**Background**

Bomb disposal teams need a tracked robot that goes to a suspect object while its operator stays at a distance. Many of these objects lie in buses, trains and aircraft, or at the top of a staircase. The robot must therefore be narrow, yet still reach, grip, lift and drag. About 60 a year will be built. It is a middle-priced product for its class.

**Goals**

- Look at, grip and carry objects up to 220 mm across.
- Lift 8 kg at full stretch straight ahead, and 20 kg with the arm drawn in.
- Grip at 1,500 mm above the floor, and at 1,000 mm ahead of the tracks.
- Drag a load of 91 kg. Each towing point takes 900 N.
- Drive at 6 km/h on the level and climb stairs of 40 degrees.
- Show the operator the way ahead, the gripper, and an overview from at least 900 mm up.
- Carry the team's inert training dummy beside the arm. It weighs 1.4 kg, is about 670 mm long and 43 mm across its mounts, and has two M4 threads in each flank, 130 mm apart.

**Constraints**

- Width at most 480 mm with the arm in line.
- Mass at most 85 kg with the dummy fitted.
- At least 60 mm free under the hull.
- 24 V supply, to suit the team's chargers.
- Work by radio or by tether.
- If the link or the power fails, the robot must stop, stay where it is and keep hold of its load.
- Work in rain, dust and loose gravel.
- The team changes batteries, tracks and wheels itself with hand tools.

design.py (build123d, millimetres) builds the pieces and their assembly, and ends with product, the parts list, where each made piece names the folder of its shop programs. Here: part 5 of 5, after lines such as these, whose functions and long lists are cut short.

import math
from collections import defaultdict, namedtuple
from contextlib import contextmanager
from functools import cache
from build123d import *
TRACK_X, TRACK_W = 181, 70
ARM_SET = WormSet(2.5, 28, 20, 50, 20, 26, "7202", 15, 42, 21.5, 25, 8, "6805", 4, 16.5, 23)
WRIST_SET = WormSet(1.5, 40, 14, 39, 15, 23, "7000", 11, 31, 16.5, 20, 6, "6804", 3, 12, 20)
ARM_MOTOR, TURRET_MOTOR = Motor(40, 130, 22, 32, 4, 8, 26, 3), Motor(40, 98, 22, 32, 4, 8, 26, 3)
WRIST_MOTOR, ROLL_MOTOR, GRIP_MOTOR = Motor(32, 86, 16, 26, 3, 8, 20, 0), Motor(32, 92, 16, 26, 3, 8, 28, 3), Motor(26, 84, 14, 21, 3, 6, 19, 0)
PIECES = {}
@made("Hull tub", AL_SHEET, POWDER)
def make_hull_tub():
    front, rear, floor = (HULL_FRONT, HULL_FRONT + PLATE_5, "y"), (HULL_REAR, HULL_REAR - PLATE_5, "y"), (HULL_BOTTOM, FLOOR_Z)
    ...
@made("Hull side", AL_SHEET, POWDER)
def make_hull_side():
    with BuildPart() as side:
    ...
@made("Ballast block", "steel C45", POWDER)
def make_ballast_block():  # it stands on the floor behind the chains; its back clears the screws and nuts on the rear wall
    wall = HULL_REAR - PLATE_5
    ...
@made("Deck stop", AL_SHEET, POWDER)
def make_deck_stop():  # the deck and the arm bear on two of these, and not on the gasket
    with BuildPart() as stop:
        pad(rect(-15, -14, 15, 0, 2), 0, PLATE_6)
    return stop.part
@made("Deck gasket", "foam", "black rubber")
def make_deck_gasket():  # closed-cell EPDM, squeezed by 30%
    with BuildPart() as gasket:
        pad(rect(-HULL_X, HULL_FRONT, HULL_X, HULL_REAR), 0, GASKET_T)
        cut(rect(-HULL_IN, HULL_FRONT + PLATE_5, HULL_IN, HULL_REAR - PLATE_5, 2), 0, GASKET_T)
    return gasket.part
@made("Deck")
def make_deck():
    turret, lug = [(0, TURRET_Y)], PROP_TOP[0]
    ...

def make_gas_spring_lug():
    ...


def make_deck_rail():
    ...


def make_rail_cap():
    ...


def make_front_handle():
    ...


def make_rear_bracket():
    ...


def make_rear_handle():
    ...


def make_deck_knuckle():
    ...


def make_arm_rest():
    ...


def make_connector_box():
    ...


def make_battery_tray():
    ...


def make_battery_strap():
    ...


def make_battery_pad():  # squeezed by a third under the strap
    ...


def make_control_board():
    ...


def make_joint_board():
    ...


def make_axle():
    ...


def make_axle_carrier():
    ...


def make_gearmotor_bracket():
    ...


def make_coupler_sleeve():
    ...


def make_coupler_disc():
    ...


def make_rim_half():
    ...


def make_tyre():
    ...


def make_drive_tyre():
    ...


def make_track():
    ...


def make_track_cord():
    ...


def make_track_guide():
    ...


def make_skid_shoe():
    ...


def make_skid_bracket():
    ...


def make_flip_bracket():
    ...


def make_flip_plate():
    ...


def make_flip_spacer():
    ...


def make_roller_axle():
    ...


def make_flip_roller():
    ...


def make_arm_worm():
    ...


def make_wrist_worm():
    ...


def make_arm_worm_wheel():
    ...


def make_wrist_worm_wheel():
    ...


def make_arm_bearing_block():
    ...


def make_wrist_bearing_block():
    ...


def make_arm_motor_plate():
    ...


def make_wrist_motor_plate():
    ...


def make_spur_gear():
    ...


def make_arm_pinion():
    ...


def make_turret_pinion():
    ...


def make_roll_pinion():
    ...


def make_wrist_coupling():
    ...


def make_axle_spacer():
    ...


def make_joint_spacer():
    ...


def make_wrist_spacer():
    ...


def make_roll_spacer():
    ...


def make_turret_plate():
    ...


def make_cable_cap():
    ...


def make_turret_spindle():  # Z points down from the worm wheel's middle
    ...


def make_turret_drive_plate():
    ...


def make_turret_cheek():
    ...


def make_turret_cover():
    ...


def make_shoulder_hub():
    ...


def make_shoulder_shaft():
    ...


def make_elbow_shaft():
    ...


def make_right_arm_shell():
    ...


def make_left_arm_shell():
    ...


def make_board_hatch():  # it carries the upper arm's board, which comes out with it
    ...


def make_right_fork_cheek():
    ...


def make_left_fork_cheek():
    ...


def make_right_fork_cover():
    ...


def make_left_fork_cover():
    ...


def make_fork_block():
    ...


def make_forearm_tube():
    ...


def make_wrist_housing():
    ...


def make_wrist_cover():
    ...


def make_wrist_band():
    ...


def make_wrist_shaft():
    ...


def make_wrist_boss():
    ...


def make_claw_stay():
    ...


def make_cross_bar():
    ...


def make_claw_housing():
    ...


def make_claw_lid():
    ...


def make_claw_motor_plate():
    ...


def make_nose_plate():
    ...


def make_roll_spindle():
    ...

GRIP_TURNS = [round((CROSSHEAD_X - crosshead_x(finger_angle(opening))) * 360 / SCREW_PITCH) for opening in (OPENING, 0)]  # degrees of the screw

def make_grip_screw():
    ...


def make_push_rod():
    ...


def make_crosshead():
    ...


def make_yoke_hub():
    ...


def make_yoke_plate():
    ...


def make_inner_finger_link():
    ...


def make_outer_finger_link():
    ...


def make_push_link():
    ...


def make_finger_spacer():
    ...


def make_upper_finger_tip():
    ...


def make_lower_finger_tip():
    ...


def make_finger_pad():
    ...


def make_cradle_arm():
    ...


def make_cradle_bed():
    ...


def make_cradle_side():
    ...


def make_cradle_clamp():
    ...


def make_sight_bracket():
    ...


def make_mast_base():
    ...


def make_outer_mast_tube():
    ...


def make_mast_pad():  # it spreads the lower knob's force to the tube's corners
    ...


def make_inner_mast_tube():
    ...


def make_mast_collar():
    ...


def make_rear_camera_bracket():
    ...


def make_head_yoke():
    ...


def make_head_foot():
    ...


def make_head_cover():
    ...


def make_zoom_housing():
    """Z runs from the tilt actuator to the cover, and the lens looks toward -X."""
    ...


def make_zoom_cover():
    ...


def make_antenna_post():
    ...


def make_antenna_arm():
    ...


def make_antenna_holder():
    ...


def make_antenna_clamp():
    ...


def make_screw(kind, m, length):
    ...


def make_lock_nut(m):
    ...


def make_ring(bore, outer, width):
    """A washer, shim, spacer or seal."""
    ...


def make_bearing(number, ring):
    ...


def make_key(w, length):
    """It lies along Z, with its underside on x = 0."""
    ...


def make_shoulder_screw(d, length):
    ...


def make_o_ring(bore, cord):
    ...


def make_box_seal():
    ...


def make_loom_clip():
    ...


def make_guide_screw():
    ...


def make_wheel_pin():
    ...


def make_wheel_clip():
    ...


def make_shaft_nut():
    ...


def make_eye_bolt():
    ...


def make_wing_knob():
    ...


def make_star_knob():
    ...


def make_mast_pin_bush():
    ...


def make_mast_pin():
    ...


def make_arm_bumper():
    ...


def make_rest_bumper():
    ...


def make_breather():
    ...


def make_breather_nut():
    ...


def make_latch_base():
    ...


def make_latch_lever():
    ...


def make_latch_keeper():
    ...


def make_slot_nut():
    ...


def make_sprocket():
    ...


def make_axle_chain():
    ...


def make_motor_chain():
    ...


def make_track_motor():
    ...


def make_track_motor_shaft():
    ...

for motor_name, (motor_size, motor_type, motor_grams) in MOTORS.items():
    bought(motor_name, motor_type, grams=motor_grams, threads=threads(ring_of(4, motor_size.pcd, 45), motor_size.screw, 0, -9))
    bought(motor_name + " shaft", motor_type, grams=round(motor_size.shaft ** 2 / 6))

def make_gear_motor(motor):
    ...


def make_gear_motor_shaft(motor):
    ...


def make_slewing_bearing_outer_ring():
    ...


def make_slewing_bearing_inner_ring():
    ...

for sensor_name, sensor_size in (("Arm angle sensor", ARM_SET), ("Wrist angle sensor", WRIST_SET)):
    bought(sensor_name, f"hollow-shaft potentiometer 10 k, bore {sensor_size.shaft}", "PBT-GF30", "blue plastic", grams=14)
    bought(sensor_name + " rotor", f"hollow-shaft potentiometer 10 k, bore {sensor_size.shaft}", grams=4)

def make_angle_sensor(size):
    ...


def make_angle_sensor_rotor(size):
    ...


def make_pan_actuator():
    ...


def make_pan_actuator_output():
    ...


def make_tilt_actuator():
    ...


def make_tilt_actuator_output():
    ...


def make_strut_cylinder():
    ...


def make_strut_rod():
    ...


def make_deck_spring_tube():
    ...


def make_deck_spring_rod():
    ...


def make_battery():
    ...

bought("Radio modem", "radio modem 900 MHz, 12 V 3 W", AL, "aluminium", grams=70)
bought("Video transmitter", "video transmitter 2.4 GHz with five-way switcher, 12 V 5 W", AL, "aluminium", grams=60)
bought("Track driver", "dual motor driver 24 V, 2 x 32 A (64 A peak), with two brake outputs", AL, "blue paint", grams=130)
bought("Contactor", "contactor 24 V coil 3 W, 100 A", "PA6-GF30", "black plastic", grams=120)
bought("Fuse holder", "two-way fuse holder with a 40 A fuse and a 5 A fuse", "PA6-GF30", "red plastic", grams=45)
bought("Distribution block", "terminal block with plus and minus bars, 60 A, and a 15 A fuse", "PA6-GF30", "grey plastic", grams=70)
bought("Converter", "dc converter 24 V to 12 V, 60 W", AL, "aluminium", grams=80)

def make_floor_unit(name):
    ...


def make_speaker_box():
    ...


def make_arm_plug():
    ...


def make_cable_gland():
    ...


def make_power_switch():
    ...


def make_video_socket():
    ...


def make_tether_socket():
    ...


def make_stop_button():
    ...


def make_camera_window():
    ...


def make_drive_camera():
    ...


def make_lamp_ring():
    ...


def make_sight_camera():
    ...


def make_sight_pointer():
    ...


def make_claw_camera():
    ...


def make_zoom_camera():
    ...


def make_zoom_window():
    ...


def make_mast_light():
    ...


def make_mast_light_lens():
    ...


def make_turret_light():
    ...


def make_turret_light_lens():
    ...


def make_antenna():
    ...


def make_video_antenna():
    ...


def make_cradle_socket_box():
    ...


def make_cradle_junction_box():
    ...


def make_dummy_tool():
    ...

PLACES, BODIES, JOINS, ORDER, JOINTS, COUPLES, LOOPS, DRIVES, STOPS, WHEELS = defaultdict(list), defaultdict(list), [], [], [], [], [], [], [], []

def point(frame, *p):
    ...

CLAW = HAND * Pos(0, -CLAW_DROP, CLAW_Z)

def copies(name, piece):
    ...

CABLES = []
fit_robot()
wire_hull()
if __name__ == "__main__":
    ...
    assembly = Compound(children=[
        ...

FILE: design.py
        *copies("Gas spring lug", make_gas_spring_lug()),  # Gas spring lug
        *copies("Deck rail", make_deck_rail()),  # Deck rail
        *copies("Rail cap", make_rail_cap()),  # Rail cap
        *copies("Front handle", make_front_handle()),  # Front handle
        *copies("Rear bracket", make_rear_bracket()),  # Rear bracket
        *copies("Rear handle", make_rear_handle()),  # Rear handle
        *copies("Deck knuckle", make_deck_knuckle()),  # Deck knuckle
        *copies("Arm rest", make_arm_rest()),  # Arm rest
        *copies("Connector box", make_connector_box()),  # Connector box
        *copies("Battery tray", make_battery_tray()),  # Battery tray
        *copies("Battery strap", make_battery_strap()),  # Battery strap
        *copies("Battery pad", make_battery_pad()),  # Battery pad
        *copies("Control board", make_control_board()),  # Control board
        *copies("Joint board", make_joint_board()),  # Joint board
        *copies("Axle", make_axle()),  # Axle
        *copies("Axle carrier", make_axle_carrier()),  # Axle carrier
        *copies("Gearmotor bracket", make_gearmotor_bracket()),  # Gearmotor bracket
        *copies("Coupler sleeve", make_coupler_sleeve()),  # Coupler sleeve
        *copies("Coupler disc", make_coupler_disc()),  # Coupler disc
        *copies("Rim half", make_rim_half()),  # Rim half
        *copies("Tyre", make_tyre()),  # Tyre
        *copies("Drive tyre", make_drive_tyre()),  # Drive tyre
        *copies("Track", make_track()),  # Track
        *copies("Track guide", make_track_guide()),  # Track guide
        *copies("Skid shoe", make_skid_shoe()),  # Skid shoe
        *copies("Skid bracket", make_skid_bracket()),  # Skid bracket
        *copies("Flip bracket", make_flip_bracket()),  # Flip bracket
        *copies("Flip plate", make_flip_plate()),  # Flip plate
        *copies("Flip spacer", make_flip_spacer()),  # Flip spacer
        *copies("Roller axle", make_roller_axle()),  # Roller axle
        *copies("Flip roller", make_flip_roller()),  # Flip roller
        *copies("Arm worm", make_arm_worm()),  # Arm worm
        *copies("Wrist worm", make_wrist_worm()),  # Wrist worm
        *copies("Arm worm wheel", make_arm_worm_wheel()),  # Arm worm wheel
        *copies("Wrist worm wheel", make_wrist_worm_wheel()),  # Wrist worm wheel
        *copies("Arm bearing block", make_arm_bearing_block()),  # Arm bearing block
        *copies("Wrist bearing block", make_wrist_bearing_block()),  # Wrist bearing block
        *copies("Arm motor plate", make_arm_motor_plate()),  # Arm motor plate
        *copies("Wrist motor plate", make_wrist_motor_plate()),  # Wrist motor plate
        *copies("Spur gear", make_spur_gear()),  # Spur gear
        *copies("Arm pinion", make_arm_pinion()),  # Arm pinion
        *copies("Turret pinion", make_turret_pinion()),  # Turret pinion
        *copies("Roll pinion", make_roll_pinion()),  # Roll pinion
        *copies("Wrist coupling", make_wrist_coupling()),  # Wrist coupling
        *copies("Axle spacer", make_axle_spacer()),  # Axle spacer
        *copies("Joint spacer", make_joint_spacer()),  # Joint spacer
        *copies("Wrist spacer", make_wrist_spacer()),  # Wrist spacer
        *copies("Roll spacer", make_roll_spacer()),  # Roll spacer
        *copies("Turret plate", make_turret_plate()),  # Turret plate
        *copies("Cable cap", make_cable_cap()),  # Cable cap
        *copies("Turret spindle", make_turret_spindle()),  # Turret spindle
        *copies("Turret drive plate", make_turret_drive_plate()),  # Turret drive plate
        *copies("Turret cheek", make_turret_cheek()),  # Turret cheek
        *copies("Turret cover", make_turret_cover()),  # Turret cover
        *copies("Shoulder hub", make_shoulder_hub()),  # Shoulder hub
        *copies("Shoulder shaft", make_shoulder_shaft()),  # Shoulder shaft
        *copies("Elbow shaft", make_elbow_shaft()),  # Elbow shaft
        *copies("Right arm shell", make_right_arm_shell()),  # Right arm shell
        *copies("Left arm shell", make_left_arm_shell()),  # Left arm shell
        *copies("Board hatch", make_board_hatch()),  # Board hatch
        *copies("Right fork cheek", make_right_fork_cheek()),  # Right fork cheek
        *copies("Left fork cheek", make_left_fork_cheek()),  # Left fork cheek
        *copies("Right fork cover", make_right_fork_cover()),  # Right fork cover
        *copies("Left fork cover", make_left_fork_cover()),  # Left fork cover
        *copies("Fork block", make_fork_block()),  # Fork block
        *copies("Forearm tube", make_forearm_tube()),  # Forearm tube
        *copies("Wrist housing", make_wrist_housing()),  # Wrist housing
        *copies("Wrist cover", make_wrist_cover()),  # Wrist cover
        *copies("Wrist band", make_wrist_band()),  # Wrist band
        *copies("Wrist shaft", make_wrist_shaft()),  # Wrist shaft
        *copies("Wrist boss", make_wrist_boss()),  # Wrist boss
        *copies("Claw stay", make_claw_stay()),  # Claw stay
        *copies("Cross bar", make_cross_bar()),  # Cross bar
        *copies("Claw housing", make_claw_housing()),  # Claw housing
        *copies("Claw lid", make_claw_lid()),  # Claw lid
        *copies("Claw motor plate", make_claw_motor_plate()),  # Claw motor plate
        *copies("Nose plate", make_nose_plate()),  # Nose plate
        *copies("Roll spindle", make_roll_spindle()),  # Roll spindle
        *copies("Grip screw", make_grip_screw()),  # Grip screw
        *copies("Push rod", make_push_rod()),  # Push rod
        *copies("Crosshead", make_crosshead()),  # Crosshead
        *copies("Yoke hub", make_yoke_hub()),  # Yoke hub

        *copies("Yoke plate", make_yoke_plate()),  # Yoke plate
        *copies("Inner finger link", make_inner_finger_link()),  # Inner finger link
        *copies("Outer finger link", make_outer_finger_link()),  # Outer finger link
        *copies("Push link", make_push_link()),  # Push link
        *copies("Finger spacer", make_finger_spacer()),  # Finger spacer
        *copies("Upper finger tip", make_upper_finger_tip()),  # Upper finger tip
        *copies("Lower finger tip", make_lower_finger_tip()),  # Lower finger tip
        *copies("Finger pad", make_finger_pad()),  # Finger pad
        *copies("Cradle arm", make_cradle_arm()),  # Cradle arm
        *copies("Cradle bed", make_cradle_bed()),  # Cradle bed
        *copies("Cradle side", make_cradle_side()),  # Cradle side
        *copies("Cradle clamp", make_cradle_clamp()),  # Cradle clamp
        *copies("Sight bracket", make_sight_bracket()),  # Sight bracket
        *copies("Mast base", make_mast_base()),  # Mast base
        *copies("Outer mast tube", make_outer_mast_tube()),  # Outer mast tube
        *copies("Mast pad", make_mast_pad()),  # Mast pad
        *copies("Inner mast tube", make_inner_mast_tube()),  # Inner mast tube
        *copies("Mast collar", make_mast_collar()),  # Mast collar
        *copies("Rear camera bracket", make_rear_camera_bracket()),  # Rear camera bracket
        *copies("Head yoke", make_head_yoke()),  # Head yoke
        *copies("Head foot", make_head_foot()),  # Head foot
        *copies("Head cover", make_head_cover()),  # Head cover
        *copies("Zoom housing", make_zoom_housing()),  # Zoom housing
        *copies("Zoom cover", make_zoom_cover()),  # Zoom cover
        *copies("Antenna post", make_antenna_post()),  # Antenna post
        *copies("Antenna arm", make_antenna_arm()),  # Antenna arm
        *copies("Antenna holder", make_antenna_holder()),  # Antenna holder
        *copies("Antenna clamp", make_antenna_clamp()),  # Antenna clamp
        *copies("Track cord", make_track_cord()),  # Track cord
        *copies("Box seal", make_box_seal()),  # Box seal
        *copies("Loom clip", make_loom_clip()),  # Loom clip
        *copies("Guide screw", make_guide_screw()),  # Guide screw
        *copies("Wheel pin", make_wheel_pin()),  # Wheel pin
        *copies("Wheel clip", make_wheel_clip()),  # Wheel clip
        *copies("Shaft nut", make_shaft_nut()),  # Shaft nut
        *copies("Eye bolt", make_eye_bolt()),  # Eye bolt
        *copies("Wing knob", make_wing_knob()),  # Wing knob
        *copies("Star knob", make_star_knob()),  # Star knob
        *copies("Mast pin bush", make_mast_pin_bush()),  # Mast pin bush
        *copies("Mast pin", make_mast_pin()),  # Mast pin
        *copies("Arm bumper", make_arm_bumper()),  # Arm bumper
        *copies("Rest bumper", make_rest_bumper()),  # Rest bumper
        *copies("Breather", make_breather()),  # Breather
        *copies("Breather nut", make_breather_nut()),  # Breather nut
        *copies("Latch base", make_latch_base()),  # Latch base
        *copies("Latch lever", make_latch_lever()),  # Latch lever
        *copies("Latch keeper", make_latch_keeper()),  # Latch keeper
        *copies("Slot nut", make_slot_nut()),  # Slot nut
        *copies("Sprocket", make_sprocket()),  # Sprocket
        *copies("Axle chain", make_axle_chain()),  # Axle chain
        *copies("Motor chain", make_motor_chain()),  # Motor chain
        *copies("Track motor", make_track_motor()),  # Track motor
        *copies("Track motor shaft", make_track_motor_shaft()),  # Track motor shaft
        *copies("Shoulder motor", make_gear_motor(ARM_MOTOR)),  # Shoulder motor
        *copies("Shoulder motor shaft", make_gear_motor_shaft(ARM_MOTOR)),  # Shoulder motor shaft
        *copies("Elbow motor", make_gear_motor(ARM_MOTOR)),  # Elbow motor
        *copies("Elbow motor shaft", make_gear_motor_shaft(ARM_MOTOR)),  # Elbow motor shaft
        *copies("Turret motor", make_gear_motor(TURRET_MOTOR)),  # Turret motor
        *copies("Turret motor shaft", make_gear_motor_shaft(TURRET_MOTOR)),  # Turret motor shaft
        *copies("Wrist motor", make_gear_motor(WRIST_MOTOR)),  # Wrist motor
        *copies("Wrist motor shaft", make_gear_motor_shaft(WRIST_MOTOR)),  # Wrist motor shaft
        *copies("Roll motor", make_gear_motor(ROLL_MOTOR)),  # Roll motor
        *copies("Roll motor shaft", make_gear_motor_shaft(ROLL_MOTOR)),  # Roll motor shaft
        *copies("Grip motor", make_gear_motor(GRIP_MOTOR)),  # Grip motor
        *copies("Grip motor shaft", make_gear_motor_shaft(GRIP_MOTOR)),  # Grip motor shaft
        *copies("Slewing bearing outer ring", make_slewing_bearing_outer_ring()),  # Slewing bearing outer ring
        *copies("Slewing bearing inner ring", make_slewing_bearing_inner_ring()),  # Slewing bearing inner ring
        *copies("Arm angle sensor", make_angle_sensor(ARM_SET)),  # Arm angle sensor
        *copies("Arm angle sensor rotor", make_angle_sensor_rotor(ARM_SET)),  # Arm angle sensor rotor
        *copies("Wrist angle sensor", make_angle_sensor(WRIST_SET)),  # Wrist angle sensor
        *copies("Wrist angle sensor rotor", make_angle_sensor_rotor(WRIST_SET)),  # Wrist angle sensor rotor
        *copies("Pan actuator", make_pan_actuator()),  # Pan actuator
        *copies("Pan actuator output", make_pan_actuator_output()),  # Pan actuator output
        *copies("Tilt actuator", make_tilt_actuator()),  # Tilt actuator
        *copies("Tilt actuator output", make_tilt_actuator_output()),  # Tilt actuator output
        *copies("Strut cylinder", make_strut_cylinder()),  # Strut cylinder
        *copies("Strut rod", make_strut_rod()),  # Strut rod
        *copies("Deck spring tube", make_deck_spring_tube()),  # Deck spring tube
        *copies("Deck spring rod", make_deck_spring_rod()),  # Deck spring rod
        *copies("Battery", make_battery()),  # Battery
        *copies("Radio modem", make_floor_unit("Radio modem")),  # Radio modem
        *copies("Video transmitter", make_floor_unit("Video transmitter")),  # Video transmitter
        *copies("Track driver", make_floor_unit("Track driver")),  # Track driver
        *copies("Contactor", make_floor_unit("Contactor")),  # Contactor
        *copies("Fuse holder", make_floor_unit("Fuse holder")),  # Fuse holder
        *copies("Distribution block", make_floor_unit("Distribution block")),  # Distribution block
        *copies("Converter", make_floor_unit("Converter")),  # Converter
        *copies("Speaker box", make_speaker_box()),  # Speaker box
        *copies("Arm plug", make_arm_plug()),  # Arm plug
        *copies("Cable gland", make_cable_gland()),  # Cable gland
        *copies("Power switch", make_power_switch()),  # Power switch
        *copies("Video socket", make_video_socket()),  # Video socket
        *copies("Tether socket", make_tether_socket()),  # Tether socket
        *copies("Stop button", make_stop_button()),  # Stop button
        *copies("Camera window", make_camera_window()),  # Camera window
        *copies("Drive camera", make_drive_camera()),  # Drive camera
        *copies("Lamp ring", make_lamp_ring()),  # Lamp ring
        *copies("Sight camera", make_sight_camera()),  # Sight camera
        *copies("Sight pointer", make_sight_pointer()),  # Sight pointer
        *copies("Claw camera", make_claw_camera()),  # Claw camera
        *copies("Zoom camera", make_zoom_camera()),  # Zoom camera
        *copies("Zoom window", make_zoom_window()),  # Zoom window
        *copies("Mast light", make_mast_light()),  # Mast light
        *copies("Mast light lens", make_mast_light_lens()),  # Mast light lens
        *copies("Turret light", make_turret_light()),  # Turret light
        *copies("Turret light lens", make_turret_light_lens()),  # Turret light lens
        *copies("Antenna", make_antenna()),  # Antenna
        *copies("Video antenna", make_video_antenna()),  # Video antenna
        *copies("Cradle socket box", make_cradle_socket_box()),  # Cradle socket box
        *copies("Cradle junction box", make_cradle_junction_box()),  # Cradle junction box
        *copies("Dummy tool", make_dummy_tool()),  # Dummy tool
        *copies("Bearing 608 inner ring", make_bearing("608", "inner")),  # Bearing 608 inner ring
        *copies("Bearing 608 outer ring", make_bearing("608", "outer")),  # Bearing 608 outer ring
        *copies("Bearing 6004 inner ring", make_bearing("6004", "inner")),  # Bearing 6004 inner ring
        *copies("Bearing 6004 outer ring", make_bearing("6004", "outer")),  # Bearing 6004 outer ring
        *copies("Bearing 6804 inner ring", make_bearing("6804", "inner")),  # Bearing 6804 inner ring
        *copies("Bearing 6804 outer ring", make_bearing("6804", "outer")),  # Bearing 6804 outer ring
        *copies("Bearing 6805 inner ring", make_bearing("6805", "inner")),  # Bearing 6805 inner ring
        *copies("Bearing 6805 outer ring", make_bearing("6805", "outer")),  # Bearing 6805 outer ring
        *copies("Bearing 7000 inner ring", make_bearing("7000", "inner")),  # Bearing 7000 inner ring
        *copies("Bearing 7000 outer ring", make_bearing("7000", "outer")),  # Bearing 7000 outer ring
        *copies("Bearing 7202 inner ring", make_bearing("7202", "inner")),  # Bearing 7202 inner ring
        *copies("Bearing 7202 outer ring", make_bearing("7202", "outer")),  # Bearing 7202 outer ring
        *copies("Button screw M3x6", make_screw("Button screw", 3, 6)),  # Button screw M3x6
        *copies("Button screw M3x8", make_screw("Button screw", 3, 8)),  # Button screw M3x8
        *copies("Button screw M3x12", make_screw("Button screw", 3, 12)),  # Button screw M3x12
        *copies("Button screw M3x16", make_screw("Button screw", 3, 16)),  # Button screw M3x16
        *copies("Button screw M4x8", make_screw("Button screw", 4, 8)),  # Button screw M4x8
        *copies("Button screw M4x12", make_screw("Button screw", 4, 12)),  # Button screw M4x12
        *copies("Button screw M4x16", make_screw("Button screw", 4, 16)),  # Button screw M4x16
        *copies("Button screw M4x30", make_screw("Button screw", 4, 30)),  # Button screw M4x30
        *copies("Button screw M5x10", make_screw("Button screw", 5, 10)),  # Button screw M5x10
        *copies("Button screw M5x12", make_screw("Button screw", 5, 12)),  # Button screw M5x12
        *copies("Button screw M5x14", make_screw("Button screw", 5, 14)),  # Button screw M5x14
        *copies("Button screw M6x12", make_screw("Button screw", 6, 12)),  # Button screw M6x12
        *copies("Button screw M6x16", make_screw("Button screw", 6, 16)),  # Button screw M6x16
        *copies("Button screw M8x16", make_screw("Button screw", 8, 16)),  # Button screw M8x16
        *copies("Button screw M8x20", make_screw("Button screw", 8, 20)),  # Button screw M8x20
        *copies("Button screw M8x25", make_screw("Button screw", 8, 25)),  # Button screw M8x25
        *copies("Button screw M10x20", make_screw("Button screw", 10, 20)),  # Button screw M10x20
        *copies("Cap screw M3x6", make_screw("Cap screw", 3, 6)),  # Cap screw M3x6
        *copies("Cap screw M3x10", make_screw("Cap screw", 3, 10)),  # Cap screw M3x10
        *copies("Cap screw M3x12", make_screw("Cap screw", 3, 12)),  # Cap screw M3x12
        *copies("Cap screw M3x16", make_screw("Cap screw", 3, 16)),  # Cap screw M3x16
        *copies("Cap screw M3x25", make_screw("Cap screw", 3, 25)),  # Cap screw M3x25
        *copies("Cap screw M3x30", make_screw("Cap screw", 3, 30)),  # Cap screw M3x30
        *copies("Cap screw M4x8", make_screw("Cap screw", 4, 8)),  # Cap screw M4x8
        *copies("Cap screw M4x12", make_screw("Cap screw", 4, 12)),  # Cap screw M4x12
        *copies("Cap screw M4x16", make_screw("Cap screw", 4, 16)),  # Cap screw M4x16
        *copies("Cap screw M4x20", make_screw("Cap screw", 4, 20)),  # Cap screw M4x20
        *copies("Cap screw M4x25", make_screw("Cap screw", 4, 25)),  # Cap screw M4x25
        *copies("Cap screw M4x30", make_screw("Cap screw", 4, 30)),  # Cap screw M4x30
        *copies("Cap screw M5x12", make_screw("Cap screw", 5, 12)),  # Cap screw M5x12
        *copies("Cap screw M5x14", make_screw("Cap screw", 5, 14)),  # Cap screw M5x14
        *copies("Cap screw M5x16", make_screw("Cap screw", 5, 16)),  # Cap screw M5x16
        *copies("Cap screw M5x22", make_screw("Cap screw", 5, 22)),  # Cap screw M5x22
        *copies("Cap screw M5x25", make_screw("Cap screw", 5, 25)),  # Cap screw M5x25
        *copies("Cap screw M5x35", make_screw("Cap screw", 5, 35)),  # Cap screw M5x35
        *copies("Cap screw M6x16", make_screw("Cap screw", 6, 16)),  # Cap screw M6x16
        *copies("Cap screw M6x20", make_screw("Cap screw", 6, 20)),  # Cap screw M6x20
        *copies("Cap screw M6x25", make_screw("Cap screw", 6, 25)),  # Cap screw M6x25
        *copies("Cap screw M6x30", make_screw("Cap screw", 6, 30)),  # Cap screw M6x30
        *copies("Cap screw M6x70", make_screw("Cap screw", 6, 70)),  # Cap screw M6x70
        *copies("Countersunk screw M3x6", make_screw("Countersunk screw", 3, 6)),  # Countersunk screw M3x6
        *copies("Countersunk screw M3x8", make_screw("Countersunk screw", 3, 8)),  # Countersunk screw M3x8
        *copies("Countersunk screw M3x10", make_screw("Countersunk screw", 3, 10)),  # Countersunk screw M3x10
        *copies("Countersunk screw M4x8", make_screw("Countersunk screw", 4, 8)),  # Countersunk screw M4x8
        *copies("Countersunk screw M4x10", make_screw("Countersunk screw", 4, 10)),  # Countersunk screw M4x10
        *copies("Countersunk screw M5x16", make_screw("Countersunk screw", 5, 16)),  # Countersunk screw M5x16
        *copies("Grommet 1.7x3.4x4", make_ring(1.7, 3.4, 4)),  # Grommet 1.7x3.4x4
        *copies("Grommet 1.7x3.4x8", make_ring(1.7, 3.4, 8)),  # Grommet 1.7x3.4x8
        *copies("Grommet 3.2x6x4", make_ring(3.2, 6, 4)),  # Grommet 3.2x6x4
        *copies("Grommet 4.2x5.2x9", make_ring(4.2, 5.2, 9)),  # Grommet 4.2x5.2x9
        *copies("Grommet 6x9x4", make_ring(6, 9, 4)),  # Grommet 6x9x4
        *copies("Hex bolt M6x20", make_screw("Hex bolt", 6, 20)),  # Hex bolt M6x20
        *copies("Hex bolt M16x70", make_screw("Hex bolt", 16, 70)),  # Hex bolt M16x70
        *copies("Key 4x12", make_key(4, 12)),  # Key 4x12
        *copies("Key 6x10", make_key(6, 10)),  # Key 6x10
        *copies("Key 6x14", make_key(6, 14)),  # Key 6x14
        *copies("Key 6x22", make_key(6, 22)),  # Key 6x22
        *copies("Key 8x10", make_key(8, 10)),  # Key 8x10
        *copies("Key 8x12", make_key(8, 12)),  # Key 8x12
        *copies("Key 8x20", make_key(8, 20)),  # Key 8x20
        *copies("Lock nut M4", make_lock_nut(4)),  # Lock nut M4
        *copies("Lock nut M5", make_lock_nut(5)),  # Lock nut M5
        *copies("Lock nut M6", make_lock_nut(6)),  # Lock nut M6
        *copies("O-ring 43x1.5", make_o_ring(43, 1.5)),  # O-ring 43x1.5
        *copies("O-ring 52x3.5", make_o_ring(52, 3.5)),  # O-ring 52x3.5
        *copies("Seal 25x42x7", make_ring(25, 42, 7)),  # Seal 25x42x7
        *copies("Seal 75x90x8", make_ring(75, 90, 8)),  # Seal 75x90x8
        *copies("Set screw M4x4", make_screw("Set screw", 4, 4)),  # Set screw M4x4
        *copies("Set screw M4x6", make_screw("Set screw", 4, 6)),  # Set screw M4x6
        *copies("Shim 8x14x1.2", make_ring(8, 14, 1.2)),  # Shim 8x14x1.2
        *copies("Shoulder screw 5x16", make_shoulder_screw(5, 16)),  # Shoulder screw 5x16
        *copies("Shoulder screw 5x30", make_shoulder_screw(5, 30)),  # Shoulder screw 5x30
        *copies("Shoulder screw 5x40", make_shoulder_screw(5, 40)),  # Shoulder screw 5x40
        *copies("Shoulder screw 5x50", make_shoulder_screw(5, 50)),  # Shoulder screw 5x50
        *copies("Shoulder screw 6x10", make_shoulder_screw(6, 10)),  # Shoulder screw 6x10
        *copies("Shoulder screw 6x20", make_shoulder_screw(6, 20)),  # Shoulder screw 6x20
        *copies("Shoulder screw 8x16", make_shoulder_screw(8, 16)),  # Shoulder screw 8x16
        *copies("Shoulder screw 8x25", make_shoulder_screw(8, 25)),  # Shoulder screw 8x25
        *copies("Shoulder screw 8x40", make_shoulder_screw(8, 40)),  # Shoulder screw 8x40
        *copies("Shoulder screw 8x50", make_shoulder_screw(8, 50)),  # Shoulder screw 8x50
        *copies("Spacer 3.2x6x6", make_ring(3.2, 6, 6)),  # Spacer 3.2x6x6
        *copies("Spacer 6.4x12x6", make_ring(6.4, 12, 6)),  # Spacer 6.4x12x6
        *copies("Spacer 6.4x12x50", make_ring(6.4, 12, 50)),  # Spacer 6.4x12x50
        *copies("Thrust washer 5.1x10x0.5", make_ring(5.1, 10, 0.5)),  # Thrust washer 5.1x10x0.5
        *copies("Thrust washer 6.2x14x1", make_ring(6.2, 14, 1)),  # Thrust washer 6.2x14x1
        *copies("Washer 6.4x12x1.6", make_ring(6.4, 12, 1.6)),  # Washer 6.4x12x1.6
        *copies("Washer 6.4x18x1.6", make_ring(6.4, 18, 1.6)),  # Washer 6.4x18x1.6
        *copies("Washer 6.4x25x1.5", make_ring(6.4, 25, 1.5)),  # Washer 6.4x25x1.5
        *copies("Washer 13x24x2.5", make_ring(13, 24, 2.5)),  # Washer 13x24x2.5
        *copies("Washer 17x45x6", make_ring(17, 45, 6)),  # Washer 17x45x6
    ])

    product = {
        "name": "Tracked bomb disposal robot",
        "yearly": 60,
        "pieces": PIECES,
        "bodies": BODIES,
        "joins": JOINS,
        "joints": JOINTS,
        "stops": STOPS,
        "loops": LOOPS,
        "couples": COUPLES,
        "drives": DRIVES,
        "rolls": {"along": [0, -1, 0], "wheels": WHEELS},
        "tools": [{"on": "Lower finger tip-1", "at": point(CLAW, 425, 0, 0), "payload_kg": 8}],  # at full stretch it stands with 9.5 kg with the cradle on
        # Battery rail, 24 V: two 12 V blocks in series. Plus goes to the fuse holder, and minus to the distribution block's bar, where all returns meet.
        # Drive rail, 24 V, 40 A fuse, 6 mm2 leads: contactor (100 A), then the distribution block. The coil is fed through the power switch and the
        #   stop button, and held by the control board, which drops it when the link is lost.
        #   Track driver, 2 x 32 A, 64 A peak: each track motor (15 A, 43 A peak) with its brake and encoder, by a 6 mm cable along the floor.
        #   Joint boards, 2 x 10 A each, behind the block's 15 A fuse, which the controller keeps under; a 4 mm cable (plus, minus, RS-485, video pair)
        #   chains them through spindle, shoulder shaft and elbow shaft:
        #     under the deck: turret motor (3.5 A) and turret sensor; in the upper arm: shoulder and elbow motors (7 A, 9.5 A peak) and their sensors;
        #     in the right fork cheek: wrist motor (4 A), wrist sensor, and the cradle's junction box with the sight's camera and pointer;
        #     in the left fork cheek: roll motor (1.2 A), grip motor (3 A), their encoders and the claw camera, by the cable round the wrist.
        # Logic rail, 5 A fuse, power switch, converter to 12 V 5 A: the control board, and from its plugs the radio, the video transmitter with the
        #   drive cameras, the speaker, the turret's lights and the mast (pan and tilt actuators, zoom camera and light, through the slip ring).
        # A charger in the tether's socket reaches the battery through the 5 A fuse. Each cable of several cores is drawn as one
        "cables": CABLES,
        "order": ORDER,
        "show": [{"move": {"deck": 0, "roll": 400, "pan": 35, "tilt": 20, "grip": GRIP_TURNS[0]}, "seconds": 1.4},
                 {"move": {"deck": 0, "turret": 25, "shoulder": 110, "elbow": -85, "wrist": -25}, "seconds": 1.8},
                 {"move": {"deck": 0, "claw roll": 90}, "seconds": 0.6},
                 {"move": {"deck": 0, "grip": GRIP_TURNS[1] // 2}, "seconds": 0.7},
                 {"move": {"deck": 0, "turret": -60, "shoulder": 65, "elbow": -70, "wrist": 10, "pan": -50, "tilt": 0, "roll": 150}, "seconds": 1.8}],
        "spec": {"grams": 78500,
                 "volts": 24, "size": [2 * TRACK_X + TRACK_W, None, None],
                 "loads": [{"on": "Lower finger tip-1", "newtons": 200, "way": [0, 0, -1]},  # 20 kg with the arm drawn in
                           {"on": "Eye bolt-1", "newtons": 900, "way": [0, -1, 0]},
                           {"on": "Eye bolt-3", "newtons": 900, "way": [0, 1, 0]}]},
    }
